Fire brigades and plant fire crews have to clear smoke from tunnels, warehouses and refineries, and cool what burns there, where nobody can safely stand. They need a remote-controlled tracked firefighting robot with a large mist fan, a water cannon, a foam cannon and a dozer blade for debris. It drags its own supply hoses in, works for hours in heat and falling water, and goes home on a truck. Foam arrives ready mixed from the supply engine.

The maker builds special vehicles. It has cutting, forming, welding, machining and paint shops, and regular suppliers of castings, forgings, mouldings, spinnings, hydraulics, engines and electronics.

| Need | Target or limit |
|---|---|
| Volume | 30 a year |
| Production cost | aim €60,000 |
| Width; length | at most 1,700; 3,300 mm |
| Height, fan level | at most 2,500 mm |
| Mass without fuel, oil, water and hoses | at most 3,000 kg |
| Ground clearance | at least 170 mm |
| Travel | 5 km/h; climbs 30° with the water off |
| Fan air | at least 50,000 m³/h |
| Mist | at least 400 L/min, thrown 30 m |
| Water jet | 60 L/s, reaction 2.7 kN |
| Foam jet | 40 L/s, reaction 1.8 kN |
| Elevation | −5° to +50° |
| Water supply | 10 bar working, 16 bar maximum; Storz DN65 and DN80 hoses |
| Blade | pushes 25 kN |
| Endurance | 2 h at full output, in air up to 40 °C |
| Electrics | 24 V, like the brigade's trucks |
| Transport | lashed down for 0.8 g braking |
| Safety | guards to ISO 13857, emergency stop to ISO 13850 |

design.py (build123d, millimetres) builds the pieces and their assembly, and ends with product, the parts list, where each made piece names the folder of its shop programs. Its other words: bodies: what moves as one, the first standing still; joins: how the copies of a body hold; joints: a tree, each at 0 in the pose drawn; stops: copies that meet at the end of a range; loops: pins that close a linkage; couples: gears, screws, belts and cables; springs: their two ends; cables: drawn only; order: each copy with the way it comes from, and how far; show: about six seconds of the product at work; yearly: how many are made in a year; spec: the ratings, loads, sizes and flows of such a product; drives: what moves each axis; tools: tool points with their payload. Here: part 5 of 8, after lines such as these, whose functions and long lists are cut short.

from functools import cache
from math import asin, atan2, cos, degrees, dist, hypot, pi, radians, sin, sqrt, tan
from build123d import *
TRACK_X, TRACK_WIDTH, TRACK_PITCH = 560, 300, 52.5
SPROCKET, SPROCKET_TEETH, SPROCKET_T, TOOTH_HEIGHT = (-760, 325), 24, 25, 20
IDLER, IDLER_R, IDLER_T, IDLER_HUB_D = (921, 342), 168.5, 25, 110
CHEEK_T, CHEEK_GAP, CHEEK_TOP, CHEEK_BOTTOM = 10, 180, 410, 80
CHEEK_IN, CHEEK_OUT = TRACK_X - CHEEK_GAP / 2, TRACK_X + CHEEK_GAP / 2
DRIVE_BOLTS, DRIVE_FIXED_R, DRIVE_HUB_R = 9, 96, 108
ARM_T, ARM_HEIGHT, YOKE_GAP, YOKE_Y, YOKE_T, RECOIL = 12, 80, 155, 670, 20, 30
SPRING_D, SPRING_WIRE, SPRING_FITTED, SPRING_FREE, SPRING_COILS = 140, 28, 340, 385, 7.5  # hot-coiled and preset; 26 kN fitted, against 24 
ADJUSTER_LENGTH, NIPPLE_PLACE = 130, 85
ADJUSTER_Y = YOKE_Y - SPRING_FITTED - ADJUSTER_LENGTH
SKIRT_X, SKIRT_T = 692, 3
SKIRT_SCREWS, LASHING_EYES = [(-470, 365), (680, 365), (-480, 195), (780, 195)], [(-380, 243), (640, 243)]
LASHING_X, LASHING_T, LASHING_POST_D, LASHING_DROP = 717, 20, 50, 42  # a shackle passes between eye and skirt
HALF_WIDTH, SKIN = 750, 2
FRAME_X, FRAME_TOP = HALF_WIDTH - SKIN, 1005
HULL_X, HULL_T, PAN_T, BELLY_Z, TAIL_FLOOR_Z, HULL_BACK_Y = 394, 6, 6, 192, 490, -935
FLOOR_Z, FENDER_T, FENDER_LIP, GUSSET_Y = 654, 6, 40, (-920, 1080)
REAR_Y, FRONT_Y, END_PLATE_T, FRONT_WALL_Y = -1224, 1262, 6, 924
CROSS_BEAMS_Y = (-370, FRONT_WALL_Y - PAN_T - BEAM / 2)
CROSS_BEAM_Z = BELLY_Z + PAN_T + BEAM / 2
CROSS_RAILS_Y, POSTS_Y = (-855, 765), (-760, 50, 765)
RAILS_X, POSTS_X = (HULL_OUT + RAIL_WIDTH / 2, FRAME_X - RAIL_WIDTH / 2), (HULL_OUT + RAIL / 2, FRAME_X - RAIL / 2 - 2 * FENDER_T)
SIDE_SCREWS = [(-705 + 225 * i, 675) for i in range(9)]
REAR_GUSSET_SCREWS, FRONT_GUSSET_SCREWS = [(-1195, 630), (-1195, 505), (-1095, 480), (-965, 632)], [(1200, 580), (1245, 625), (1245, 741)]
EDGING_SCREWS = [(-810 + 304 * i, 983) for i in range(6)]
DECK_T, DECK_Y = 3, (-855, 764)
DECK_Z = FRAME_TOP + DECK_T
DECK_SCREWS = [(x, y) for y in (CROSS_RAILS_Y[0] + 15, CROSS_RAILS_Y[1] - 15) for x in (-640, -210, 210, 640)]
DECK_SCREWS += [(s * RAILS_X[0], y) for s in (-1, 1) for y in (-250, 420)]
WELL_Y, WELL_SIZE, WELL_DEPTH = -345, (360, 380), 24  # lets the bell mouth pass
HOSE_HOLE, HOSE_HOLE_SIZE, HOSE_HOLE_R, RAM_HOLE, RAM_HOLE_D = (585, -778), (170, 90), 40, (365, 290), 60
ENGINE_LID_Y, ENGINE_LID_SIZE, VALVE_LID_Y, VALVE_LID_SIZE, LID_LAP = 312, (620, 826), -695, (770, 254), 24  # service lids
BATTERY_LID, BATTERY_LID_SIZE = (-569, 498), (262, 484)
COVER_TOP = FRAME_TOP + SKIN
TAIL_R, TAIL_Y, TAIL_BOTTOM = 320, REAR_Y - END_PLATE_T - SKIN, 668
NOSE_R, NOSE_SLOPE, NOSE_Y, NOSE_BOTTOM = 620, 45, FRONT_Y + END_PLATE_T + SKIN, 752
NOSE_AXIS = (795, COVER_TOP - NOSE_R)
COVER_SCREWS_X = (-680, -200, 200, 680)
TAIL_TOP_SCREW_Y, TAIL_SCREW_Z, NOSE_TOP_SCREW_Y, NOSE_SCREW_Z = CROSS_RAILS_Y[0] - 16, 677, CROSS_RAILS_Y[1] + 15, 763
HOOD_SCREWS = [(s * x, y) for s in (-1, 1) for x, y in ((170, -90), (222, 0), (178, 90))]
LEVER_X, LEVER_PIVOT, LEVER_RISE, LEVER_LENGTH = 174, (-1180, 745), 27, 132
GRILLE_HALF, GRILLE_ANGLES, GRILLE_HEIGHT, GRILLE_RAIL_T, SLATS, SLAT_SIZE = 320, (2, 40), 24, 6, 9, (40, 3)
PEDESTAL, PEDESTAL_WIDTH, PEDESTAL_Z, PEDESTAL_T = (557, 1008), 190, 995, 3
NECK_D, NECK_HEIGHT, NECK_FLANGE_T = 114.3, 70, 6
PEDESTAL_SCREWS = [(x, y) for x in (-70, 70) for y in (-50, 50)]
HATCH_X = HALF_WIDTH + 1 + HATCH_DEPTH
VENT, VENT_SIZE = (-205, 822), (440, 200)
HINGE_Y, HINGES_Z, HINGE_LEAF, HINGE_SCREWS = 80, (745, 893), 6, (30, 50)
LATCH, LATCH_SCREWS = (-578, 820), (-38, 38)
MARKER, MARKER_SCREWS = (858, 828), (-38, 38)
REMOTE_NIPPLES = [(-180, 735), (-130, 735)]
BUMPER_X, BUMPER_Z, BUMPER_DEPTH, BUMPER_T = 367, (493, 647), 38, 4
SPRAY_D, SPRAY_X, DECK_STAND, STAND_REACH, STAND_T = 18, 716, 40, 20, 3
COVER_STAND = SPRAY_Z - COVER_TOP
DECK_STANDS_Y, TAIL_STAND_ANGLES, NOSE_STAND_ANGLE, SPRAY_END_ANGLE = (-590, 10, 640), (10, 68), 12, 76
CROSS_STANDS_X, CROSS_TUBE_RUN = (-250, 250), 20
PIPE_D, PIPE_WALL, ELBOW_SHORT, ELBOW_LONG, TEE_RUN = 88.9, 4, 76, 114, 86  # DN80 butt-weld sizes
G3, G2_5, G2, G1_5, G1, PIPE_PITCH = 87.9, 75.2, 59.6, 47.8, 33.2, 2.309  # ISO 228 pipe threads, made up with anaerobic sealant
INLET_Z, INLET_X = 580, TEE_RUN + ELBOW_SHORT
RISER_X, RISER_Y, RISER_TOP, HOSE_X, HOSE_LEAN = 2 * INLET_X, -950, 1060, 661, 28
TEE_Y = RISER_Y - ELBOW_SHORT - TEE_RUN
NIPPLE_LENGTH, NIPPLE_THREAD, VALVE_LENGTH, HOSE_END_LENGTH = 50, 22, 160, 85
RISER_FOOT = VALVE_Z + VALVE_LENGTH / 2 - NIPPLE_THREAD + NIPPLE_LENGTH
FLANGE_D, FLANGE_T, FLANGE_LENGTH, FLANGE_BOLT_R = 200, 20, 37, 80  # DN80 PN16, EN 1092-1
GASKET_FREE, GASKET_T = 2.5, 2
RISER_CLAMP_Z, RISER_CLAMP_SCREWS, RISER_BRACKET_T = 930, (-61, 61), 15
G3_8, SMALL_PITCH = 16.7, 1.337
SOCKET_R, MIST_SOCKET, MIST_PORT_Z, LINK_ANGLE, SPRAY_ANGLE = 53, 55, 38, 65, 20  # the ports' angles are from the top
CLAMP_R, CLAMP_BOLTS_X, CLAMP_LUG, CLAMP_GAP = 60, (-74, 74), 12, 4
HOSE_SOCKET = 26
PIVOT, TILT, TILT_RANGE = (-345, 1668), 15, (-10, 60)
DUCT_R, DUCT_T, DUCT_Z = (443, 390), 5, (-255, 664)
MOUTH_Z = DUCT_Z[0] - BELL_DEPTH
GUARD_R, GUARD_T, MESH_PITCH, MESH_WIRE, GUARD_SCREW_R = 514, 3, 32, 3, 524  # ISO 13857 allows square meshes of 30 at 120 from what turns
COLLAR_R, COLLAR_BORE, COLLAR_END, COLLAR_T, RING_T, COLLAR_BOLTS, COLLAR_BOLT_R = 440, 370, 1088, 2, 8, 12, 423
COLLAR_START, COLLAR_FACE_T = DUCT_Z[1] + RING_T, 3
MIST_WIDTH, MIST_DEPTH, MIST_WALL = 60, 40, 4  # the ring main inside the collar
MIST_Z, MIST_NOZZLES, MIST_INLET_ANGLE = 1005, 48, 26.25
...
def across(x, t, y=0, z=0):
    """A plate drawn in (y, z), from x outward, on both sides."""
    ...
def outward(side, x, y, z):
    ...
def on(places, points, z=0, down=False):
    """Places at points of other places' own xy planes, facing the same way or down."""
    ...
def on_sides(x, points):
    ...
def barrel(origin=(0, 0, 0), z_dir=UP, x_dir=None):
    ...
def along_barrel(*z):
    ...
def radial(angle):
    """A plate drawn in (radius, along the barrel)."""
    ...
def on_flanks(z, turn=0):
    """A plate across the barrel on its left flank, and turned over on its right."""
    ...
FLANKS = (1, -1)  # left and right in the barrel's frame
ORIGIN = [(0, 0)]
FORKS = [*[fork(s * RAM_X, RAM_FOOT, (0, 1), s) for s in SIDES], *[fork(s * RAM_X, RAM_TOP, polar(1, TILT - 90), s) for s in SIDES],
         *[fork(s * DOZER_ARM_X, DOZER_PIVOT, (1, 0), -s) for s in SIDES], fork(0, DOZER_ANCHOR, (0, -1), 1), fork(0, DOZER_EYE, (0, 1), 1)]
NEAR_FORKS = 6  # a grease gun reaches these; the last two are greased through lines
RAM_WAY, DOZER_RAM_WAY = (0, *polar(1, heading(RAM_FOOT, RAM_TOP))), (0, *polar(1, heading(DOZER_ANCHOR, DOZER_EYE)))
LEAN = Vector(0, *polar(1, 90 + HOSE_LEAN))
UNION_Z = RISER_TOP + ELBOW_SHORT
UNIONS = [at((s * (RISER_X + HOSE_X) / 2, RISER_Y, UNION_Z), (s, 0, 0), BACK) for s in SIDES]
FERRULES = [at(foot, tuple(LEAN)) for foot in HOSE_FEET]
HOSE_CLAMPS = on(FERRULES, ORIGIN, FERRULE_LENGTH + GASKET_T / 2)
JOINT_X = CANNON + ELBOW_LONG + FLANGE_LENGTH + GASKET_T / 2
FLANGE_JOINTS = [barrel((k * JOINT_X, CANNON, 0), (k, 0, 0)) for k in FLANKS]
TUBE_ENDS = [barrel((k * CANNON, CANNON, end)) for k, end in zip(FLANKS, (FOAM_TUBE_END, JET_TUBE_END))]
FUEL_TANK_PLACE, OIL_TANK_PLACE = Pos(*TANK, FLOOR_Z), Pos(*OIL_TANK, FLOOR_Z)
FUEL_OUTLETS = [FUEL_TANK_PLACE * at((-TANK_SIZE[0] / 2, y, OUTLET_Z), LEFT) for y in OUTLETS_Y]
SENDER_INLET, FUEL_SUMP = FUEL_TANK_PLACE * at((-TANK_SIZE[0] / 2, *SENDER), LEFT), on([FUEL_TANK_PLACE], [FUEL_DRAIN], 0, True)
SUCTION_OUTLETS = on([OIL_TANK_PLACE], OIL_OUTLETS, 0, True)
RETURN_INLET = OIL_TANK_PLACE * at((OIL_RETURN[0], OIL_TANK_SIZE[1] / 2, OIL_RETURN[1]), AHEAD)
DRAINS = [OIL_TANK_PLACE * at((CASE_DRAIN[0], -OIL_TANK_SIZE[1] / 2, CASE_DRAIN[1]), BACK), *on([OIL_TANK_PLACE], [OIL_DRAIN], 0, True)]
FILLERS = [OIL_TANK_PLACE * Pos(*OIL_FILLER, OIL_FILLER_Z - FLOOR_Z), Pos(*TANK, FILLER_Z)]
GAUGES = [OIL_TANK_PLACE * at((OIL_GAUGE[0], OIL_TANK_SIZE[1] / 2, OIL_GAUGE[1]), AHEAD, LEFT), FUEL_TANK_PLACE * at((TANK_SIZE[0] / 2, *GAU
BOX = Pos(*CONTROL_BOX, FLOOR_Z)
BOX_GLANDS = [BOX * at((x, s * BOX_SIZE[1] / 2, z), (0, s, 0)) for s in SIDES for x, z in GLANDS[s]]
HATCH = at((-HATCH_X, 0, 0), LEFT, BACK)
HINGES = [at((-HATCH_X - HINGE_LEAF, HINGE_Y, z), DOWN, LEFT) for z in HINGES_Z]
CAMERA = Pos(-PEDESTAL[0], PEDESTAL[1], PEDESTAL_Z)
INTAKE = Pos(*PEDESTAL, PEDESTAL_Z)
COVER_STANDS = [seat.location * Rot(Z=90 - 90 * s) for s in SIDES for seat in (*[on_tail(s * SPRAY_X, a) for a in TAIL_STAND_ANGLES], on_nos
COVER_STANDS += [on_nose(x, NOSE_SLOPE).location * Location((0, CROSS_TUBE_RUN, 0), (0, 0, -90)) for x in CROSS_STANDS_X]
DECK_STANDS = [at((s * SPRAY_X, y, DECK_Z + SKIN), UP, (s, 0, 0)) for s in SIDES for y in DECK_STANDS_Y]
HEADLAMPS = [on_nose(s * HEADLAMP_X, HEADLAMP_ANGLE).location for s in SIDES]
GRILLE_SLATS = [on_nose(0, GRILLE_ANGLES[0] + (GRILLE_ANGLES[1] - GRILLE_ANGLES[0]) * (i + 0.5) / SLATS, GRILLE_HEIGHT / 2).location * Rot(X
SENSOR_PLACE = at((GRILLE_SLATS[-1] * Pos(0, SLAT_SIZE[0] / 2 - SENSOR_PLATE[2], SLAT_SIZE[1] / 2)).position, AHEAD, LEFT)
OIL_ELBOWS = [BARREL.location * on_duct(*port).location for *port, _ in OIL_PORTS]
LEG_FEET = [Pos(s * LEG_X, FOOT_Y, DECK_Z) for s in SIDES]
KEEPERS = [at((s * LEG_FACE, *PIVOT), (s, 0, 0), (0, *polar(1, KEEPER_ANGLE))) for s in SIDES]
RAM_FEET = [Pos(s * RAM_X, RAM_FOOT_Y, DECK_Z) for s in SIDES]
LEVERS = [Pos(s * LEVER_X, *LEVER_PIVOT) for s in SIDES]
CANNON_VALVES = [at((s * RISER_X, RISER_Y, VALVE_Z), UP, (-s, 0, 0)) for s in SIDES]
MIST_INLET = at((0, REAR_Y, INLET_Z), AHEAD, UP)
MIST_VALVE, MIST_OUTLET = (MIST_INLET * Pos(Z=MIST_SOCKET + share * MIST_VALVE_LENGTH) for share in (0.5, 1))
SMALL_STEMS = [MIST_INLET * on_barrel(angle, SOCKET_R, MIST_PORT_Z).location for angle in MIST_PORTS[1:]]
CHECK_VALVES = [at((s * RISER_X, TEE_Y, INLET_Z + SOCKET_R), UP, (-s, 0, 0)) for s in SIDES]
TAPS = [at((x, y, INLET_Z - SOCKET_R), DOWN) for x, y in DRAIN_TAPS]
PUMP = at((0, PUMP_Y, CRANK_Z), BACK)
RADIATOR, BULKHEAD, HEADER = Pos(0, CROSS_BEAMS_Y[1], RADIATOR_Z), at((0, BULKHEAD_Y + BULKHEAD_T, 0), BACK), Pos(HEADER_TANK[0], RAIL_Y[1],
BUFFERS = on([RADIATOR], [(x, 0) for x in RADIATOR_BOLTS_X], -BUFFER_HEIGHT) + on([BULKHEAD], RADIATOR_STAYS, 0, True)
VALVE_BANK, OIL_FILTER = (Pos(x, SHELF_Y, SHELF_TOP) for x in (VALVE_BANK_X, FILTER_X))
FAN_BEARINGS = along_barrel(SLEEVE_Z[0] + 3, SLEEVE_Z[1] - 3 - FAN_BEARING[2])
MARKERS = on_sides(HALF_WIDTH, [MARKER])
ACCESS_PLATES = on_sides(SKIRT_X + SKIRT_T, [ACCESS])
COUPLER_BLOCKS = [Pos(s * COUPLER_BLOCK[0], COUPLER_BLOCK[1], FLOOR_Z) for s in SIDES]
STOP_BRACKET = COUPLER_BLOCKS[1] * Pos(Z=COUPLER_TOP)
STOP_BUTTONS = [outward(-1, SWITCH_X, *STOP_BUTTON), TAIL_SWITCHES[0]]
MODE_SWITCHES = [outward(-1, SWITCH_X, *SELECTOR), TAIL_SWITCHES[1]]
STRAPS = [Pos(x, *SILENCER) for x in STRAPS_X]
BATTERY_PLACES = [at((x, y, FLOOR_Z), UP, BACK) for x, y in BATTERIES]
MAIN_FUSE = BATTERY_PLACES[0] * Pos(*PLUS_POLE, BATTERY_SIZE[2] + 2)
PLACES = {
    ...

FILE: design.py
    "Adjuster nut": [at((s * TRACK_X, YOKE_Y + YOKE_T, IDLER[1]), AHEAD) for s in SIDES],
    "Adjuster bolt": [at((s * TRACK_X, ADJUSTER_Y - YOKE_T, IDLER[1]), BACK) for s in SIDES],
    "Skirt post": on_sides(CHEEK_OUT + CHEEK_T, SKIRT_SCREWS),
    "Track skirt": across(SKIRT_X, SKIRT_T),
    "Skirt screw, thread lock": on_sides(SKIRT_X + SKIRT_T, SKIRT_SCREWS),
    "Lashing post": on_sides(CHEEK_OUT + CHEEK_T, LASHING_EYES),
    "Lashing eye": on_sides(LASHING_X, LASHING_EYES),
    "Lashing eye screw": on_sides(LASHING_X + LASHING_T, LASHING_EYES),
    "Access plate": ACCESS_PLATES,
    "Skirt nut": on(ACCESS_PLATES, ACCESS_SCREWS, -SKIRT_T, True),
    "Access plate screw, thread lock": on(ACCESS_PLATES, ACCESS_SCREWS, SKIN),

    "Belly pan": HERE,
    "Cross beam": [at((0, y, CROSS_BEAM_Z), RIGHT) for y in CROSS_BEAMS_Y],
    "Push beam": [at((0, CROSS_BEAMS_Y[1], DOZER_PIVOT[1]), RIGHT)],
    "Anchor tube": [at((0, *ANCHOR_TUBE), RIGHT)],
    "Hull side": across(HULL_X, HULL_T),
    "Left fender": HERE,
    "Right fender": HERE,
    "Rear plate": [at((0, REAR_Y, 0), BACK)],
    "Front plate": [at((0, FRONT_Y + END_PLATE_T, 0), BACK)],
    "Rear gusset": across(FRAME_X - FENDER_T, FENDER_T),
    "Front gusset": across(FRAME_X - FENDER_T, FENDER_T),
    "Post": [Pos(s * x, y, FLOOR_Z) for s in SIDES for x in POSTS_X for y in POSTS_Y],
    "Bulkhead": [BULKHEAD],
    "Fan ring": on([BULKHEAD], [COOLING_FAN]),
    "Bulkhead grommet": on([BULKHEAD], BULKHEAD_PORTS.values(), BULKHEAD_T),
    "Vent grommet": on([BULKHEAD], [VENT_PORT], BULKHEAD_T),
    "Inner rail": [Pos(s * RAILS_X[0], 0, FRAME_TOP) for s in SIDES],
    "Outer rail": [Pos(s * RAILS_X[1], 0, FRAME_TOP) for s in SIDES],
    "Rear rail": [Pos(0, CROSS_RAILS_Y[0], FRAME_TOP)],
    "Front rail": [Pos(0, CROSS_RAILS_Y[1], FRAME_TOP)],
    "Leg pad": [at((s * PAD_X, FOOT_Y, FRAME_TOP), UP, (s, 0, 0)) for s in SIDES],
    "Cylinder pad": [at((s * PAD_X, RAM_FOOT_Y, FRAME_TOP), UP, (s, 0, 0)) for s in SIDES],
    "Engine bearer": [at((s * HULL_X, sum(BEARER_Y) / 2, BEARER_Z), UP, (s, 0, 0)) for s in SIDES],
    "Valve shelf": [Pos(0, SHELF_Y, SHELF_TOP)],
    "Clevis lug": [place * Pos(Z=s * (FORK_GAP + LUG_T) / 2) for place in FORKS for s in SIDES],
    "Clevis pin": FORKS,
    "Clevis nut": on(FORKS, ORIGIN, -FORK_GAP / 2 - LUG_T, True),
    "Pin stop": on(FORKS, [(0, -PIN_FLAT - 0.3)], FORK_GAP / 2 + LUG_T),
    "Pin nipple": on(FORKS[:NEAR_FORKS], ORIGIN, PIN_END),
    "Grease stem": on(FORKS[NEAR_FORKS:], ORIGIN, PIN_END),
    "Remote nipple": [at((x, FRONT_Y + END_PLATE_T, z), AHEAD) for x, z in REMOTE_NIPPLES],

    "Left panel": [at((-FRAME_X, 0, 0), RIGHT)],
    "Right panel": [at((FRAME_X, 0, 0), RIGHT)],
    "Panel screw, thread lock": on_sides(HALF_WIDTH, SIDE_SCREWS + REAR_GUSSET_SCREWS + FRONT_GUSSET_SCREWS),
    "Hatch": [HATCH],
    "Hatch vent": on([HATCH], [(-VENT[0], VENT[1])]),
    "Hatch vent screw": on([HATCH], moved(VENT_SCREWS, (-VENT[0], VENT[1])), 1.5),
    "Hinge base": HINGES,
    "Hinge leaf": HINGES,
    "Hinge base screw": [outward(-1, HALF_WIDTH + 4, HINGE_Y + y, z) for z in HINGES_Z for y in HINGE_SCREWS],
    "Hinge leaf screw": [outward(-1, HATCH_X + HINGE_LEAF - 4.2, HINGE_Y - y, z) for z in HINGES_Z for y in HINGE_SCREWS],
    "Latch body": on([HATCH], [(-LATCH[0], LATCH[1])]),
    "Latch handle": on([HATCH], [(-LATCH[0], LATCH[1])]),
    "Latch cam": on([HATCH], [(-LATCH[0], LATCH[1])], -CAM_DEPTH),
    "Cam screw, thread lock": on([HATCH], [(-LATCH[0], LATCH[1])], -CAM_DEPTH - CAM_T, True),
    "Latch screw": on([HATCH], [(-LATCH[0], LATCH[1] + z) for z in LATCH_SCREWS], 4),
    "Marker lamp": MARKERS,
    "Marker screw": on(MARKERS, [(y, 0) for y in MARKER_SCREWS], 4),
    "Deck": [Pos(Z=FRAME_TOP)],
    "Deck grommet": [Pos(s * RAM_HOLE[0], RAM_HOLE[1], DECK_Z) for s in SIDES],
    "Hose grommet": [Pos(s * HOSE_HOLE[0], HOSE_HOLE[1], DECK_Z) for s in SIDES],
    "Engine lid": [Pos(0, ENGINE_LID_Y, DECK_Z)],
    "Valve lid": [Pos(0, VALVE_LID_Y, DECK_Z)],
    "Battery lid": [Pos(*BATTERY_LID, DECK_Z)],
    "Deck nut": on(HERE, DECK_LID_SCREWS, FRAME_TOP, True),
    "Deck lid screw, thread lock": on(HERE, DECK_LID_SCREWS, DECK_Z + DECK_T),
    "Deck well": [at((0, WELL_Y, FRAME_TOP - WELL_DEPTH), DOWN)],
    "Deck screw, thread lock": on(HERE, DECK_SCREWS, DECK_Z),
    "Left edging": HERE,
    "Right edging": HERE,
    "Edging screw, thread lock": on_sides(HALF_WIDTH + SKIN, EDGING_SCREWS),
    "Tail cover": HERE,
    "Tail screw, thread lock": on(HERE, [(x, TAIL_TOP_SCREW_Y) for x in COVER_SCREWS_X], COVER_TOP) + [at((x, TAIL_Y, TAIL_SCREW_Z), BACK) for x in COVER_SCREWS_X[::3]],
    "Hood": [HOOD_PLANE.location],
    "Hood plate": [HOOD_PLANE.location],
    "Hood screw": on([HOOD_PLANE.location], HOOD_SCREWS, 1.5),
    "Nose cover": HERE,
    "Nose screw, thread lock": on(HERE, [(x, NOSE_TOP_SCREW_Y) for x in COVER_SCREWS_X], COVER_TOP) + [at((x, NOSE_Y, NOSE_SCREW_Z), AHEAD) for x in COVER_SCREWS_X],
    "Grille rail": across(GRILLE_HALF - GRILLE_RAIL_T, GRILLE_RAIL_T, *NOSE_AXIS),
    "Grille slat": GRILLE_SLATS,
    "Sensor plate": [SENSOR_PLACE],
    "Pedestal": [Pos(X=s * PEDESTAL[0]) for s in SIDES],
    "Pedestal cheek": [at((s * PEDESTAL[0] + x, 0, 0), RIGHT) for s in SIDES for x in (-PEDESTAL_WIDTH / 2 - PEDESTAL_T, PEDESTAL_WIDTH / 2)],
    "Bumper": [at((0, REAR_Y - END_PLATE_T, sum(BUMPER_Z) / 2), (0, 0, s), (s, 0, 0)) for s in SIDES],
    "Spray tube": [at((s * SPRAY_X, 0, 0), RIGHT) for s in SIDES],
    "Cross tube": [at(CROSS_TUBE, RIGHT)],
    "Corner nozzle": [on_nose(s * SPRAY_X, NOSE_SLOPE, COVER_STAND).location * Location((0, CROSS_TUBE_RUN, 0), (0, 90 - 90 * s, 0)) for s in SIDES],
    "Left tail nozzle": [on_tail(-SPRAY_X, SPRAY_END_ANGLE, COVER_STAND).location],
    "Right tail nozzle": [on_tail(SPRAY_X, SPRAY_END_ANGLE, COVER_STAND).location],
    "Deck tube stand": DECK_STANDS,
    "Cover tube stand": COVER_STANDS,
    "Deck stand screw": on(DECK_STANDS, [(STAND_REACH, 0)], STAND_T),
    "Cover stand screw": on(COVER_STANDS, [(STAND_REACH, 0)], STAND_T),
    "Headlamp": HEADLAMPS,
    "Headlamp lens": [lamp * LAMP_FACE.location for lamp in HEADLAMPS],
    "Headlamp nut": on(HEADLAMPS, ORIGIN, -SKIN - 0.05, True),
    "Intake flange": [INTAKE],
    "Intake neck": on([INTAKE], ORIGIN, NECK_FLANGE_T),
    "Intake cap": on([INTAKE], ORIGIN, NECK_HEIGHT),
    "Pedestal nut": on([CAMERA, INTAKE], PEDESTAL_SCREWS, -PEDESTAL_T, True),
    "Intake screw, thread lock": on([INTAKE], PEDESTAL_SCREWS, NECK_FLANGE_T),
    "Camera base": [CAMERA],
    "Camera fork": [CAMERA],
    "Camera head": on([CAMERA], ORIGIN, CAMERA_HEIGHT),
    "Camera window": [CAMERA * at((0, 72, CAMERA_HEIGHT + z), AHEAD) for z in CAMERA_WINDOWS],
    "Camera screw": on([CAMERA], PEDESTAL_SCREWS, 14),

    "Large coupling": [at((s * RISER_X, REAR_Y - END_PLATE_T, INLET_Z), BACK) for s in SIDES],
    "Small coupling": [at((x, REAR_Y - END_PLATE_T, INLET_Z), BACK) for x in (-INLET_X, INLET_X, 0)],

    "Outer socket": [at((s * RISER_X, REAR_Y, INLET_Z), AHEAD) for s in SIDES],
    "Inner socket": [at((s * INLET_X, REAR_Y, INLET_Z), AHEAD) for s in SIDES],
    "Tee": [at((s * RISER_X, TEE_Y, INLET_Z), AHEAD, (-s, 0, 0)) for s in SIDES],
    "Inlet elbow": [place for s in SIDES for place in (at((s * INLET_X, TEE_Y - ELBOW_SHORT, INLET_Z), AHEAD, (s, 0, 0)), at((s * RISER_X, TEE_Y + TEE_RUN, INLET_Z), AHEAD, UP))],
    "Pipe nipple": [place for s in SIDES for place in (at((s * RISER_X, RISER_Y, INLET_Z + ELBOW_SHORT)), at((s * RISER_X, RISER_Y, RISER_FOOT), DOWN))] + TUBE_ENDS,
    "Cannon valve": CANNON_VALVES,
    "Cannon valve ball": CANNON_VALVES,
    "Mist valve": [MIST_VALVE],
    "Mist valve ball": [MIST_VALVE],
    "Mist socket": [MIST_INLET],
    "Mist stem": [MIST_OUTLET],
    "Spray stem": SMALL_STEMS,
    "Check valve": CHECK_VALVES,
    "Drain tap": TAPS,
    "Tap plug": TAPS,
    "Valve fork": [at((0, REAR_Y + MIST_SOCKET + MIST_VALVE_LENGTH - 6, INLET_Z), BACK)],
    "Riser pipe": [Pos(s * RISER_X, RISER_Y, RISER_FOOT) for s in SIDES],
    "Riser elbow": [place for s in SIDES for place in (at((s * RISER_X, RISER_Y, RISER_TOP), UP, (s, 0, 0)), at((s * (HOSE_X - ELBOW_SHORT), RISER_Y, UNION_Z), (s, 0, 0), LEAN))],
    "Riser union": UNIONS,
    "Union sleeve": UNIONS,
    "Riser bracket": [at((s * RISER_X, RISER_Y + RISER_CLAMP_H + RISER_BRACKET_T, RISER_CLAMP_Z), BACK) for s in SIDES],
    "Riser clamp": [at((s * RISER_X, RISER_Y, RISER_CLAMP_Z), UP, turn) for s in SIDES for turn in (RIGHT, LEFT)],
    "Riser clamp screw": [at((s * RISER_X + x, RISER_Y - RISER_CLAMP_H, RISER_CLAMP_Z), BACK) for s in SIDES for x in RISER_CLAMP_SCREWS],
    "Hose ferrule": FERRULES,
    "Ferrule seal": on(HOSE_CLAMPS, ORIGIN, -GASKET_FREE / 2),
    "Hose clamp": [clamp * Rot(Z=turn) for clamp in HOSE_CLAMPS for turn in (0, 180)],
    "Hose clamp bolt": [clamp * at((x, -CLAMP_GAP / 2 - CLAMP_LUG, 0), BACK) for clamp in HOSE_CLAMPS for x in CLAMP_BOLTS_X],
    "Hose clamp nut": [clamp * at((x, CLAMP_GAP / 2 + CLAMP_LUG, 0), AHEAD) for clamp in HOSE_CLAMPS for x in CLAMP_BOLTS_X],
    "Lower hose end": FERRULES,
    "Upper hose end": [barrel((k * HOSE_X, CANNON, -ELBOW_SHORT), DOWN) for k in FLANKS],
    "Hose elbow": [barrel((k * (JOINT_X + GASKET_T / 2), CANNON, 0), (k, 0, 0), DOWN) for k in FLANKS],
    "Hose flange": on(FLANGE_JOINTS, ORIGIN, GASKET_T / 2),
    "Cannon flange": on(FLANGE_JOINTS, ORIGIN, -GASKET_T / 2, True),
    "Flange gasket": FLANGE_JOINTS,
    "Flange bolt": on(FLANGE_JOINTS, FLANGE_HOLES, -GASKET_T / 2 - FLANGE_T, True),
    "Flange nut": on(FLANGE_JOINTS, FLANGE_HOLES, GASKET_T / 2 + FLANGE_T),
    "Cannon elbow": [barrel((k * CANNON, CANNON, ELBOW_LONG), DOWN, (k, 0, 0)) for k in FLANKS],
    "Foam tube": [barrel((CANNON, CANNON, ELBOW_LONG))],
    "Jet tube": [barrel((-CANNON, CANNON, ELBOW_LONG))],
    "Foam branch": on(TUBE_ENDS[:1], ORIGIN, NIPPLE_LENGTH - NIPPLE_THREAD),
    "Jet nozzle": on(TUBE_ENDS[1:], ORIGIN, NIPPLE_LENGTH - NIPPLE_THREAD),

    "Duct": along_barrel(0),
    "Bell mouth": [barrel((0, 0, DUCT_Z[0]), DOWN)],
    "Fan guard": [barrel((0, 0, MOUTH_Z), DOWN) * Rot(Z=45)],
    "Guard screw": on(along_barrel(MOUTH_Z - GUARD_T), GUARD_SCREWS, 0, True),
    "Duct flange": along_barrel(DUCT_Z[1]),
    "Collar flange": along_barrel(COLLAR_START),
    "Collar shell": along_barrel(SHELL_Z[0]),
    "Collar liner": along_barrel(SHELL_Z[0]),
    "Collar face": along_barrel(SHELL_Z[1]),
    "Collar screw": on(along_barrel(DUCT_Z[1]), COLLAR_HOLES, 0, True),
    "Purge screw": [BARREL.location * on_barrel(angle, COLLAR_R, z).location for angle, z in PURGE_SCREWS],
    "Mist ring": along_barrel(MIST_Z),
    "Ring stay": [radial(360 * (i + 0.5) / RING_STAYS) for i in range(RING_STAYS)],
    "Mist nozzle": on([BARREL.location * on_barrel(angle, MIST_R - MIST_DEPTH / 2 - 0.1, MIST_Z).location for angle in NOZZLE_ANGLES], ORIGIN, 0, True),
    "Frost plug": [BARREL.location * on_barrel(MIST_DRAIN_ANGLE, MIST_R + MIST_DEPTH / 2, MIST_Z).location],
    "Mist boss": [BARREL.location * on_barrel(MIST_INLET_ANGLE, MIST_R + MIST_DEPTH / 2, MIST_Z).location],
    "Mist elbow": [BARREL.location * on_barrel(MIST_INLET_ANGLE, MIST_R + MIST_DEPTH / 2 + BOSS_LENGTH, MIST_Z).location],
    "Trunnion box": [barrel((k * BOX_X, 0, 0), (k, 0, 0), (0, k, 0)) for k in FLANKS],
    "Trunnion": [barrel((k * TRUNNION_END, 0, 0), (k, 0, 0)) for k in FLANKS],
    "Pivot pin": on_sides(PIVOT_PIN_HEAD, [PIVOT]),
    "Pivot bolt": on_sides(PIVOT_PIN_HEAD, [PIVOT]),
    "Pivot bearing inner ring": on_sides(PIVOT_X, [PIVOT]),
    "Pivot bearing outer ring": on_sides(PIVOT_X, [PIVOT]),
    "Pivot shim": on_sides(TRUNNION_END, [PIVOT]),
    "Keeper plate": KEEPERS,
    "Keeper screw, thread lock": on(KEEPERS, KEEPER_SCREWS, LEG_T),
    "Rear saddle": on_flanks(SADDLES_Z[0], -45),
    "Middle saddle": on_flanks(SADDLES_Z[1], -45),
    "Front saddle": on_flanks(SADDLES_Z[2], -45),
    "Cannon web": [radial(90 - 45 * k) for k in FLANKS],
    "Cylinder shelf": [barrel((0, -SHELF_T / 2, 0), (0, -k, 0), (k, 0, 0)) for k in FLANKS],
    "Rear shelf gusset": on_flanks(GUSSETS_Z[0]),
    "Front shelf gusset": on_flanks(GUSSETS_Z[1]),
    "Rear duct rib": on_flanks(GUSSETS_Z[0]),
    "Front duct rib": on_flanks(GUSSETS_Z[1]),
    "Work lamp": [barrel((k * WORK_LAMP[0], 0, WORK_LAMP[1]), AHEAD, LEFT) for k in FLANKS],
    "Oil elbow": OIL_ELBOWS[:2],
    "Oil elbow nut": on(OIL_ELBOWS[:2], ORIGIN, -DUCT_T - 0.52, True),
    "Drain elbow": OIL_ELBOWS[2:],
    "Drain elbow nut": on(OIL_ELBOWS[2:], ORIGIN, -DUCT_T - 0.3, True),
    "Core tube": along_barrel(CORE_Z[0]),
    "Guide vane": [radial(360 * (i + 0.5) / VANES) for i in range(VANES)],
    "Tail cone": [barrel((0, 0, CORE_Z[1] - CONE_LAP + CONE[-1][1]), DOWN)],
    "Tail cone screw, thread lock": [BARREL.location * on_barrel(angle, CORE_R + SKIN + 0.2, CORE_Z[1] - CONE_LAP / 2).location for angle in CONE_SCREWS],
    "Bearing plate": along_barrel(BEARING_PLATE_Z),
    "Bearing sleeve": along_barrel(0),
    "Sleeve screw": on(along_barrel(BEARING_PLATE_Z - 14), SLEEVE_HOLES, 0, True),
    "Bearing cap": along_barrel(SLEEVE_Z[0]),
    "Bearing cap screw": on(along_barrel(SLEEVE_Z[0] - CAP_T), CAP_HOLES, 0, True),
    "Coupling housing": along_barrel(SLEEVE_Z[1]),
    "Coupling housing screw": on(along_barrel(SLEEVE_Z[1] + CAP_T), CAP_HOLES),
    "Fan bearing inner ring": FAN_BEARINGS,
    "Fan bearing outer ring": FAN_BEARINGS,
    "Spindle": along_barrel(0),
    "Fan key": [barrel((KEYS[0][2] / 2 - 4, 0, KEYS[0][0]))],
    "Coupling key": [barrel((KEYS[1][2] / 2 - 4, 0, KEYS[1][0]))],
    "Fan boss": along_barrel(0),
    "Hub half": [barrel((0, 0, FAN_Z), way) for way in (UP, DOWN)],
    "Hub spacer": along_barrel(FAN_Z),
    "Hub screw": on(along_barrel(FAN_Z - HUB_T), HUB_HOLES, 0, True),
    "Hub rim screw": on(along_barrel(FAN_Z - HUB_T), RIM_HOLES, 0, True),
    "Hub rim nut": on(along_barrel(FAN_Z + HUB_T), RIM_HOLES),
    "Fan blade": [barrel((0, 0, FAN_Z)) * Rot(Z=angle) * Rot(X=180 + FAN_PITCH) for angle in BLADE_ANGLES],
    "Fan washer": [barrel((0, 0, BOSS_Z[0]), DOWN)],
    "Fan nut": [barrel((0, 0, BOSS_Z[0] - 3), DOWN)],
    "Hub cap": [barrel((0, 0, BOSS_Z[0] - 3), DOWN)],
    "Jaw coupling": along_barrel(COUPLING_Z),
    "Fan motor": along_barrel(MOTOR_Z),
    "Fan motor shaft": along_barrel(MOTOR_Z),
    "Fan motor screw": on(along_barrel(MOTOR_Z + 16), MOTOR_HOLES),

    "Leg cheek": [at((s * LEG_X + x, 0, 0), RIGHT) for s in SIDES for x in (-LEG_WIDTH / 2, LEG_WIDTH / 2 - LEG_T)],
    "Leg back": [at((s * LEG_X, 0, 0), RIGHT) for s in SIDES],
    "Leg front": [at((s * LEG_X, 0, 0), RIGHT) for s in SIDES],
    "Leg web": [at((s * LEG_X + x, 0, 0), RIGHT) for s in SIDES for x in (LEG_T - LEG_WIDTH / 2, LEG_WIDTH / 2 - LEG_T - LEG_WEB_T)],
    "Leg boss": on_sides(PIVOT_X - PIVOT_RING_W / 2, [PIVOT]),
    "Leg foot": LEG_FEET,
    "Leg bolt": on(LEG_FEET, FOOT_BOLTS, FOOT_T),
    "Cylinder foot": RAM_FEET,
    "Cylinder foot bolt": on(RAM_FEET, RAM_BOLTS, RAM_BASE_T),
    "Tilt cylinder": [at((s * RAM_X, *RAM_FOOT), RAM_WAY) for s in SIDES],
    "Tilt rod": [at((s * RAM_X, *RAM_TOP), RAM_WAY) for s in SIDES],
    "Blade cylinder": [at((0, *DOZER_ANCHOR), DOZER_RAM_WAY)],
    "Blade rod": [at((0, *DOZER_EYE), DOZER_RAM_WAY)],
    "Dozer blade": HERE,
    "Cutting edge": [DOZER_FOOT.location],
    "Edge bolt": on([DOZER_FOOT.location], [(x, -EDGE_LAP / 2) for x in EDGE_BOLTS_X], EDGE_T),
    "Edge nut": on([DOZER_FOOT.location], [(x, -EDGE_LAP / 2) for x in EDGE_BOLTS_X], -DOZER_T, True),
    "Dozer arm": [at((s * DOZER_ARM_X, 0, 0), RIGHT) for s in SIDES],
    "Dozer rib": [at((s * DOZER_RIB_X, 0, 0), RIGHT) for s in SIDES],
    "Dozer tube": [at((0, *DOZER_TUBE), RIGHT)],
    "Wing beam": [at((0, *WING_BEAM), RIGHT)],
    "Arm boss": on_sides(DOZER_ARM_X, [DOZER_PIVOT]),
    "Arm bush": on_sides(DOZER_ARM_X, [DOZER_PIVOT]),

    "Engine": HERE,
    "Engine mount": on(HERE, MOUNTS, BEARER_Z),
    "Engine bolt": on(HERE, MOUNTS, ENGINE_FOOT_Z + 14),
    "Pump": [PUMP],
    "Pump screw": on([PUMP], PUMP_BOLTS, 16),
    "Radiator": [RADIATOR],
    "Radiator buffer": BUFFERS,
    "Buffer nut": on([BULKHEAD], RADIATOR_STAYS, BULKHEAD_T),
    "Radiator screw, thread lock": on(BUFFERS, ORIGIN, BUFFER_HEIGHT + EAR_T),
    "Header tank": [HEADER],
    "Header tank screw, thread lock": [HEADER * at((x, -4, 0), BACK) for x in HEADER_SCREWS_X],
    "Valve bank": [VALVE_BANK],
    "Oil filter": [OIL_FILTER],
    "Shelf nut": on([VALVE_BANK], VALVE_BANK_BOLTS, -VALVE_SHELF_T, True) + on([OIL_FILTER], FILTER_BOLTS, -VALVE_SHELF_T, True),
    "Shelf screw": on([VALVE_BANK], VALVE_BANK_BOLTS, 10) + on([OIL_FILTER], FILTER_BOLTS, 10),
    "Silencer": [Pos(0, *SILENCER)],
    "Silencer strap": STRAPS,
    "Silencer bolt, thread lock": on(STRAPS, STRAP_BOLTS, TAIL_FLOOR_Z + PAN_T - SILENCER[1]),
    "Air cleaner": [Pos(*CLEANER, FLOOR_Z)],
    "Air cleaner screw, thread lock": on([Pos(*CLEANER, FLOOR_Z)], CLEANER_SCREWS, 6),
    "Tank shell": [FUEL_TANK_PLACE],
    "Tank lid": [FUEL_TANK_PLACE],
    "Oil tank shell": [OIL_TANK_PLACE],
    "Oil tank lid": [OIL_TANK_PLACE],
    "Tank baffle": [OIL_TANK_PLACE * Pos(Y=BAFFLE_Y)],
    "Tank bracket": [Pos(0, OIL_TANK[1] + y, FLOOR_Z) for _, y in OIL_TANK_BOLTS[:2]],
    "Oil tank screw, thread lock": on([OIL_TANK_PLACE], OIL_TANK_BOLTS, TANK_T),
    "Filler boss": on(FILLERS, ORIGIN, -BOSS_T),
    "Filler": FILLERS[1:],
    "Oil filler": FILLERS[:1],
    "Outlet boss": [*SUCTION_OUTLETS, RETURN_INLET, SENDER_INLET],
    "Suction stem": on(SUCTION_OUTLETS, ORIGIN, BOSS_T),
    "Return stem": on([RETURN_INLET], ORIGIN, BOSS_T),
    "Drain boss": DRAINS + FUEL_OUTLETS + FUEL_SUMP,
    "Case drain stem": on(DRAINS[:1], ORIGIN, BOSS_T),
    "Drain port": [DRAIN_PORT.location],
    "Oil drain stem": on(DRAINS[1:], ORIGIN, BOSS_T) + on([DRAIN_PORT.location], ORIGIN, BOSS_T - DRAIN_PORT_LENGTH, True),
    "Drain plug": on([DRAIN_PORT.location, *FUEL_SUMP], ORIGIN, BOSS_T),
    "Fuel stem": on(FUEL_OUTLETS, ORIGIN, BOSS_T),
    "Tank screw, thread lock": on([FUEL_TANK_PLACE], TANK_BOLTS, TANK_T),
    "Level gauge": GAUGES,
    "Gauge screw": on(GAUGES, [(0, z) for z in GAUGE_BOLTS], 12),
    "Fuel sender": on([SENDER_INLET], ORIGIN, BOSS_T),
    "Coupler block": COUPLER_BLOCKS,
    "Coupler screw": on(COUPLER_BLOCKS, COUPLER_SCREWS, 8),
    "Lever valve": LEVERS,
    "Travel lever": LEVERS,
    "Lever valve screw": [at((s * LEVER_X + x, REAR_Y + 8, z), AHEAD) for s in SIDES for x, z in LEVER_SCREWS],

    "Battery": BATTERY_PLACES,
    "Battery fuse": [MAIN_FUSE],
    "Battery clamp": BATTERY_PLACES,
    "Battery clamp screw": on(BATTERY_PLACES, CLAMP_SCREWS, BATTERY_LEDGE[1] + TANK_T),
    "Control box": [BOX],
    "Control box screw, thread lock": on([BOX], CONTROL_FEET, CONTROL_T),
    "Control box side": [BOX * place for place in across(RIM_SIZE[0] / 2 - CONTROL_T, CONTROL_T)],
    "Control box rim": on([BOX], ORIGIN, RIM_Z),
    "Lid gasket": on([BOX], ORIGIN, RIM_Z + RIM_T - (FOAM_FREE - FOAM_T) / 2),
    "Lid spacer": on([BOX], CONTROL_LID_SCREWS, RIM_Z + RIM_T),
    "Control box lid": [BOX],
    "Lid screw, thread lock": on([BOX], CONTROL_LID_SCREWS, BOX_SIZE[2]),
    "Standoff": on([BOX], moved(BOARD_HOLES, BOARD) + moved(CONTROLLER_SCREWS, CONTROLLER) + moved(RADIO_SCREWS, RADIO) + moved(SLOPE_SCREWS, SLOPE_SENSOR)),
    "Power board": on([BOX], [BOARD], STANDOFF),
    "Controller": on([BOX], [CONTROLLER], STANDOFF),
    "Radio": on([BOX], [RADIO], STANDOFF),
    "Slope sensor": on([BOX], [SLOPE_SENSOR], STANDOFF),
    "Board screw": on([BOX], moved(BOARD_HOLES, BOARD), STANDOFF + BOARD_T) + on([BOX], moved(CONTROLLER_SCREWS, CONTROLLER) + moved(RADIO_SCREWS, RADIO) + moved(SLOPE_SCREWS, SLOPE_SENSOR), STANDOFF + 4),
    "Cable gland": BOX_GLANDS,
    "Gland nut": on(BOX_GLANDS, ORIGIN, -CONTROL_T, True),
    "Switch panel": [at((-SWITCH_X, 0, 0), RIGHT)],
    "Stop button": STOP_BUTTONS,
    "Selector": MODE_SWITCHES[:1],
    "Start switch": MODE_SWITCHES[1:],
    "Stop bracket": [STOP_BRACKET],
    "Stop bracket screw, thread lock": on([STOP_BRACKET], STOP_BRACKET_SCREWS, SWITCH_T),
    "Isolator": [outward(-1, SWITCH_X, *ISOLATOR)],
    "Relay box": [outward(-1, SWITCH_X, *RELAY_BOX)],
    "Switch screw, thread lock": [outward(-1, SWITCH_X + 6, y, z) for y, z in moved(ISOLATOR_SCREWS, ISOLATOR) + moved(RELAY_SCREWS, RELAY_BOX)],
    "Switch nut": on(STOP_BUTTONS + MODE_SWITCHES, ORIGIN, -SWITCH_T, True),
    "Siren": [Pos(*SIREN, FLOOR_Z)],
    "Siren screw, thread lock": on([Pos(*SIREN, FLOOR_Z)], SIREN_SCREWS, 4),
    "Range sensor": on([SENSOR_PLACE], [(x, SENSOR_RISE) for x in SENSORS_X], SENSOR_PLATE[2]),
    "Antenna": on(HERE, [ANTENNA], DECK_Z),
    "Antenna nut": on(HERE, [ANTENNA], FRAME_TOP, True),
}


def placed(name, piece):
    return [place * piece for place in PLACES[name]]


# ---------------------------------------------------------------- the product
S235, S355, DC01, C45, SS304 = "mild steel S235", "structural steel S355", "steel DC01", "steel C45", "stainless steel 304"
STEEL, IRON, ALU, BRONZE = S235, "cast iron", "aluminium 6061-T6", "phosphor bronze"
RED, BLACK, GREY, SLATE, IVORY, ZINC, BRUSHED = "#c4142a paint", "#1d1d20 paint", "#6d727a paint", "#3a444c paint", "#e4e2d6 paint", "zinc steel", "stainless steel"
TRAVEL_DRIVE = "hydraulic travel drive: two-speed piston motor 31 and 18 cm3, 250 bar, planetary gearbox 45:1, spring brake, speed encoder, 4700 N m"
FAN_MOTOR = "hydraulic piston motor 32 cm3 with anti-cavitation valve, 117 N m at 250 bar"
WHEEL_BEARING = "sealed ball bearing 6308-2RS, 40 x 90 x 23"
PIVOT_BEARING = "spherical plain bearing GE 40 UK-2RS, PTFE lined, 40 x 62 x 28"
RISER_SWIVEL = "swivel joint DN80 PN16 with ball race, seal and butt-weld ends"
FLANGE_SWIVEL = "swivel elbow DN80 PN16 with ball race and seal, flange to socket G3"
TILT_CYLINDER = "hydraulic cylinder 40/25 x 290, 160 bar, with bronze-bushed eyes, holding valve and position encoder"
BLADE_CYLINDER = "hydraulic cylinder 80/40 x 165, 200 bar, with bronze-bushed eyes, holding valve and position encoder"
CAMERA_UNIT = "pan-tilt servo unit 24 V 30 W with worm gears, encoders, slip ring and 1080p zoom camera"
CANNON_VALVE = "electric actuator 24 V 20 W with position potentiometer, on a ball valve G3 PN16"
MIST_VALVE_UNIT = "electric actuator 24 V 15 W with position potentiometer, on a ball valve G2 1/2 to DN40 PN16 with strainer"
BRAIDED_HOSE = "a stainless-braided spiral rubber hose DN80 PN16"
DRAIN_TAP = "quarter-turn drain tap G3/8 PN16 with wing handle and detent"


def xyz(vector, digits=3):
    return [round(n, digits) + 0.0 for n in Vector(vector)]


def made(folder, material, finish, **more):
    return {"folder": folder, "material": material, "finish": finish, **more}


def bought(name, material, finish, grams, threads=()):
    return {"bought": name, "material": material, "finish": finish, "grams": grams, **({"threads": threads} if threads else {})}


def tapped(d, points, mouth, floor, pitch=None):
    return [{"male": False, "d": d, "pitch": pitch or PITCH[d], "from": [x, y, mouth], "to": [x, y, floor]} for x, y in points]


def stud(d, start, end, pitch=None):
    return [{"male": True, "d": d, "pitch": pitch or PITCH[d], "from": [0, 0, start], "to": [0, 0, end]}]


def socket(d, pitch, mouth, floor):
    return [{"male": False, "d": d, "pitch": pitch, "from": list(mouth), "to": list(floor)}]


def ports(length, *threads):
    return [t for side, d in zip(SIDES, threads) for t in tapped(d, ORIGIN, side * length / 2, side * (length / 2 - NIPPLE_THREAD), PIPE_PITCH)]


SHORT_ELBOW = bought("butt-weld elbow 90 degrees DN80 x 4, short radius", SS304, BRUSHED, 1000)
DRAIN_STEM = bought("hose stem M20 x 1.5 to DN10", STEEL, ZINC, 95, stud(20, 0, -14, 1.5))
GROMMET = bought("snap-in EPDM grommet for a hole of 60", "rubber", "black rubber", 12)

# Every screw in a tapped hole takes medium thread lock. The M6 cover screws in the 4 mm walls of the rails are tightened to 5 N m.
PIECES = {
    "Rubber track": bought("endless rubber track 300 x 52.5 x 88 with steel cores, flame resistant", "rubber", "#232325 rubber", 74000),
    "Sprocket": made("sprocket", "steel C45", BLACK),
    "Travel motor": bought(TRAVEL_DRIVE, IRON, BLACK, 27000, tapped(12, ring_of(DRIVE_FIXED_R, DRIVE_BOLTS, 90), 0, 22)),
    "Travel hub": bought(TRAVEL_DRIVE, IRON, BLACK, 21000, tapped(12, ring_of(DRIVE_HUB_R, DRIVE_BOLTS, 90), (CHEEK_GAP - SPROCKET_T) / 2, (CHEEK_GAP - SPROCKET_T) / 2 - 22)),
    "Travel motor screw": {"bought": "ISO4762 M12x30"},
    "Sprocket screw": {"bought": "ISO4762 M12x45"},
    "Inner cheek": made("inner_cheek", S355, BLACK),
    "Drive tube": made("drive_tube", S355, BLACK),
    "Outer cheek": made("outer_cheek", S355, BLACK),
    "Track beam": made("track_beam", S355, BLACK),
    "Adjuster seat": made("adjuster_seat", S355, BLACK),
    "Guide bar": made("guide_bar", S355, BLACK),
    "Track roller": made("track_roller", C45, BLACK),
    "Roller axle": made("roller_axle", C45, ZINC),
    "Idler hub": made("idler_hub", S355, BLACK),
    "Idler disc": made("idler_disc", S355, BLACK),
    "Idler axle": made("idler_axle", C45, ZINC),
    "Wheel bearing inner ring": bought(WHEEL_BEARING, "bearing steel 100Cr6", "steel", 210),

    "Wheel bearing outer ring": bought(WHEEL_BEARING, "bearing steel 100Cr6", "steel", 430),
    "Wheel seal": bought("rotary shaft seal with dust lip DIN 3760 AS 50 x 90 x 10", "rubber", "black rubber", 60),
    "Axle collar": made("axle_collar", SS304, BRUSHED),
    "Axle bolt, thread lock": {"bought": "ISO4017 M16x40"},
    "Yoke arm": made("yoke_arm", S355, BLACK),
    "Yoke plate": made("yoke_plate", S355, BLACK),
    "Recoil spring": made("recoil_spring", "spring steel", BLACK),
    "Track adjuster": bought("grease track adjuster cylinder 50 x 60 with tie rod", STEEL, BLACK, 9500, tapped(12, ORIGIN, 0, 24) + stud(20, ADJUSTER_LENGTH + SPRING_FITTED + 48, ADJUSTER_LENGTH + SPRING_FITTED + 10)),
    "Adjuster nut": {"bought": "ISO7040 M20"},
    "Adjuster bolt": {"bought": "ISO4017 M12x40"},
    "Skirt post": made("skirt_post", S355, BLACK),
    "Track skirt": made("track_skirt", S235, RED),
    "Skirt screw, thread lock": {"bought": "ISO7380 M10x20"},
    "Lashing post": made("lashing_post", S355, BLACK),
    "Lashing eye": made("lashing_eye", S355, BLACK),
    "Lashing eye screw": {"bought": "ISO4017 M16x60"},
    "Access plate": made("access_plate", SS304, BRUSHED),
    "Skirt nut": {"bought": "CLINCH M6"},
    "Access plate screw, thread lock": {"bought": "ISO7380 M6x10"},
    "Belly pan": made("belly_pan", S235, BLACK),
    "Cross beam": made("cross_beam", S355, BLACK),
    "Push beam": made("push_beam", S355, BLACK),
    "Anchor tube": made("anchor_tube", S355, BLACK),
    "Hull side": made("hull_side", S355, BLACK),
    "Left fender": made("left_fender", S235, BLACK),
    "Right fender": made("right_fender", S235, BLACK),
    "Rear plate": made("rear_plate", S355, BLACK),
    "Front plate": made("front_plate", S355, BLACK),
    "Rear gusset": made("rear_gusset", S235, BLACK),
    "Front gusset": made("front_gusset", S235, BLACK),
    "Post": made("post", S355, BLACK),
    "Bulkhead": made("bulkhead", S235, BLACK),
    "Fan ring": made("fan_ring", S235, BLACK),
    "Bulkhead grommet": GROMMET,
    "Vent grommet": bought("snap-in EPDM grommet for a hole of 16", "rubber", "black rubber", 2),
    "Inner rail": made("inner_rail", S355, BLACK),
    "Outer rail": made("outer_rail", S355, BLACK),
    "Rear rail": made("rear_rail", S355, BLACK),
    "Front rail": made("front_rail", S355, BLACK),
    "Leg pad": made("leg_pad", S355, BLACK),
    "Cylinder pad": made("cylinder_pad", S355, BLACK),
    "Engine bearer": made("engine_bearer", S355, BLACK),
    "Valve shelf": made("valve_shelf", S235, BLACK),
    "Clevis lug": made("clevis_lug", S355, BLACK),
    "Clevis pin": made("clevis_pin", "alloy steel 42CrMo4", ZINC),
    "Clevis nut": {"bought": "ISO7040 M20"},
    "Pin stop": made("pin_stop", S355, BLACK),
    "Pin nipple": bought("grease nipple DIN 71412 A M6", SS304, BRUSHED, 3, stud(6, 0, -5)),
    "Grease stem": bought("grease hose stem M6", SS304, BRUSHED, 8, stud(6, 0, -5)),
    "Remote nipple": bought("bulkhead grease nipple M16 x 1.5 with hose stem", SS304, BRUSHED, 38, stud(16, 0, -14, 1.5)),
    "Left panel": made("left_panel", DC01, RED),
    "Right panel": made("right_panel", DC01, RED),
    "Panel screw, thread lock": {"bought": "ISO7380 M6x10"},
    "Hatch": made("hatch", DC01, RED),
    "Hatch vent": made("hatch_vent", DC01, BLACK),
    "Hatch vent screw": {"bought": "TAPPING 4.8x13"},
    "Hinge base": bought("surface hinge 180 degrees, 124 x 34", SS304, BRUSHED, 190),
    "Hinge leaf": bought("surface hinge 180 degrees, 124 x 34", SS304, BRUSHED, 90),
    "Hinge base screw": {"bought": "TAPPING 4.8x13"},
    "Hinge leaf screw": {"bought": "TAPPING 4.8x13"},
    "Latch body": bought("quarter-turn compression latch with detent", SS304, BRUSHED, 110),
    "Latch handle": bought("quarter-turn compression latch with detent", SS304, BRUSHED, 80, tapped(6, ORIGIN, 0.5 - CAM_DEPTH - CAM_T, 10 - CAM_DEPTH)),
    "Latch cam": bought("latch cam 40, square 8", SS304, BRUSHED, 19),
    "Cam screw, thread lock": {"bought": "ISO4017 M6x10"},
    "Latch screw": {"bought": "TAPPING 4.8x13"},
    "Marker lamp": bought("blue LED flashing lamp 24 V 6 W", "PC", "#27308c plastic", 110),
    "Marker screw": {"bought": "TAPPING 4.8x13"},
    "Deck": made("deck", SS304, BRUSHED),
    "Engine lid": made("engine_lid", SS304, BRUSHED),
    "Valve lid": made("valve_lid", SS304, BRUSHED),
    "Battery lid": made("battery_lid", SS304, BRUSHED),
    "Deck nut": {"bought": "CLINCH M6", "material": "stainless steel 420", "finish": BRUSHED},
    "Deck lid screw, thread lock": {"bought": "ISO7380 M6x10"},
    "Deck well": made("deck_well", SS304, BRUSHED),
    "Deck grommet": GROMMET,
    "Hose grommet": bought("snap-in EPDM edge grommet for a slot of 170 x 90", "rubber", "black rubber", 25),
    "Deck screw, thread lock": {"bought": "ISO7380 M6x10"},
    "Left edging": made("left_edging", SS304, BRUSHED),
    "Right edging": made("right_edging", SS304, BRUSHED),
    "Edging screw, thread lock": {"bought": "ISO7380 M6x10"},
    "Tail cover": made("tail_cover", DC01, RED),
    "Tail screw, thread lock": {"bought": "ISO7380 M6x10"},
    "Hood": made("hood", DC01, RED),
    "Hood plate": made("hood_plate", SS304, BRUSHED),
    "Hood screw": {"bought": "TAPPING 4.8x13"},
    "Nose cover": made("nose_cover", DC01, RED),
    "Nose screw, thread lock": {"bought": "ISO7380 M6x10"},
    "Grille rail": made("grille_rail", S235, BLACK),
    "Grille slat": made("grille_slat", S235, BLACK),
    "Sensor plate": made("sensor_plate", S235, BLACK),
    "Pedestal": made("pedestal", S235, RED),
    "Pedestal cheek": made("pedestal_cheek", S235, RED),
    "Bumper": made("bumper", S235, RED),
    "Spray tube": made("spray_tube", SS304, BRUSHED),
    "Cross tube": made("cross_tube", SS304, BRUSHED),
    "Corner nozzle": bought("compression elbow 18 with flat fan jet", SS304, BRUSHED, 130),
    "Left tail nozzle": bought("compression tee 18 with flat fan jet, left", SS304, BRUSHED, 170),
    "Right tail nozzle": bought("compression tee 18 with flat fan jet, right", SS304, BRUSHED, 170),
    "Deck tube stand": made("deck_stand", SS304, BRUSHED),
    "Cover tube stand": made("cover_stand", SS304, BRUSHED),
    "Deck stand screw": {"bought": "ISO7380 M6x16"},
    "Cover stand screw": {"bought": "TAPPING 4.8x13"},
    "Headlamp": bought("round LED work light 24 V 27 W", ALU, BLACK, 520, stud(10, 0, -16)),
    "Headlamp lens": bought("round LED work light 24 V 27 W", "PC", "#dfe2e4 plastic", 90),
    "Headlamp nut": {"bought": "ISO7040 M10"},
    "Intake flange": made("intake_flange", SS304, BRUSHED),
    "Intake neck": made("intake_neck", SS304, BRUSHED),
    "Intake cap": bought("air intake rain cap 114 with clamp band", "PP", "black plastic", 600),
    "Pedestal nut": {"bought": "CLINCH M6"},
    "Intake screw, thread lock": {"bought": "ISO4762 M6x16"},
    "Camera base": bought(CAMERA_UNIT, ALU, IVORY, 2300),
    "Camera fork": bought(CAMERA_UNIT, ALU, IVORY, 2000),
    "Camera head": bought(CAMERA_UNIT, ALU, IVORY, 1900),
    "Camera window": bought(CAMERA_UNIT, "glass", "#16222a plastic", 12),
    "Camera screw": {"bought": "ISO4762 M6x25"},
    "Large coupling": bought("Storz DN80 hose coupling G3 with check flap", ALU, "aluminium", 1100, stud(G3, 0, -26, PIPE_PITCH)),
    "Small coupling": bought("Storz DN65 hose coupling G2 1/2 with check flap", ALU, "aluminium", 800, stud(G2_5, 0, -26, PIPE_PITCH)),
    "Outer socket": made("outer_socket", SS304, BRUSHED),
    "Inner socket": made("inner_socket", SS304, BRUSHED),
    "Tee": bought("butt-weld tee DN80 x 4 with two sockets G3/8", SS304, BRUSHED, 1850, [t for s in SIDES for t in socket(G3_8, SMALL_PITCH, (0, s * SOCKET_R, 0), (0, s * (SOCKET_R - 12), 0))]),
    "Inlet elbow": SHORT_ELBOW,
    "Pipe nipple": made("pipe_nipple", SS304, BRUSHED, threads=stud(G3, NIPPLE_LENGTH, NIPPLE_LENGTH - NIPPLE_THREAD + 7, PIPE_PITCH)),
    "Cannon valve": bought(CANNON_VALVE, SS304, BRUSHED, 7000, ports(VALVE_LENGTH, G3, G3)),
    "Cannon valve ball": bought(CANNON_VALVE, SS304, BRUSHED, 1500),
    "Mist valve": bought(MIST_VALVE_UNIT, SS304, BRUSHED, 4200, ports(MIST_VALVE_LENGTH, G2_5, G1_5)),
    "Mist valve ball": bought(MIST_VALVE_UNIT, SS304, BRUSHED, 500),
    "Mist socket": made("mist_socket", SS304, BRUSHED, threads=stud(G2_5, MIST_SOCKET + NIPPLE_THREAD, MIST_SOCKET + 7, PIPE_PITCH)),
    "Mist stem": bought("hose stem G1 1/2 to DN32", SS304, BRUSHED, 330, stud(G1_5, 0, -14, PIPE_PITCH)),
    "Spray stem": bought("hose stem G3/8 to DN8", SS304, BRUSHED, 50, stud(G3_8, 0, -14, SMALL_PITCH)),
    "Check valve": bought("angle check valve G3/8 PN16 with hose tail DN8", SS304, BRUSHED, 85, stud(G3_8, 0, -TAP_STUD, SMALL_PITCH)),
    "Drain tap": bought(DRAIN_TAP, SS304, BRUSHED, 125, stud(G3_8, 0, -TAP_STUD, SMALL_PITCH)),
    "Tap plug": bought(DRAIN_TAP, SS304, BRUSHED, 125),
    "Valve fork": made("valve_fork", S235, BLACK),
    "Riser pipe": made("riser_pipe", SS304, BRUSHED),
    "Riser elbow": SHORT_ELBOW,
    "Riser union": bought(RISER_SWIVEL, SS304, BRUSHED, 3600),
    "Union sleeve": bought(RISER_SWIVEL, SS304, BRUSHED, 2400),
    "Riser bracket": made("riser_bracket", S355, BLACK),
    "Riser clamp": bought("half of a heavy block pipe clamp for 88.9", ALU, "aluminium", 800),
    "Riser clamp screw": {"bought": "ISO4762 M12x150"},
    "Hose ferrule": bought("butt-weld clamp ferrule DN80, DIN 32676", SS304, BRUSHED, 270),
    "Ferrule seal": bought("clamp seal DN80, DIN 32676, 2.5 mm", "rubber EPDM", "black rubber", 10),
    "Hose clamp": bought("half of a two-bolt high-pressure clamp DN80, DIN 32676, 25 bar", SS304, BRUSHED, 360),
    "Hose clamp bolt": {"bought": "ISO4017 M8x45"},
    "Hose clamp nut": {"bought": "ISO7040 M8"},
    "Lower hose end": bought(f"clamp end DIN 32676 of {BRAIDED_HOSE}", SS304, BRUSHED, 1500),
    "Upper hose end": bought(f"male end G3 of {BRAIDED_HOSE}", SS304, BRUSHED, 2100, stud(G3, HOSE_SOCKET, HOSE_SOCKET - NIPPLE_THREAD, PIPE_PITCH)),
    "Hose elbow": bought(FLANGE_SWIVEL, SS304, BRUSHED, 2100, socket(G3, PIPE_PITCH, *[xyz(ELBOW_END.from_local_coords((0, 0, z))) for z in (HOSE_SOCKET, HOSE_SOCKET - NIPPLE_THREAD)])),
    "Hose flange": bought(FLANGE_SWIVEL, SS304, BRUSHED, 3900),
    "Cannon flange": bought("weld-neck flange DN80 PN16", SS304, BRUSHED, 4100),
    "Flange gasket": bought("full-face gasket DN80 PN16, 2.5 mm", "rubber EPDM", "black rubber", 70),
    "Flange bolt": {"bought": "ISO4017 M16x60"},
    "Flange nut": {"bought": "ISO4032 M16"},
    "Cannon elbow": bought("butt-weld elbow 90 degrees DN80 x 4, long radius", SS304, RED, 1500),
    "Foam tube": made("foam_tube", SS304, RED),
    "Jet tube": made("jet_tube", SS304, RED),
    "Foam branch": bought("air-aspirating foam branch for premix, with swivel nut G3 and pick-up cock, 40 L/s", ALU, BLACK, 6500, tapped(G3, ORIGIN, 0, NIPPLE_THREAD, PIPE_PITCH)),
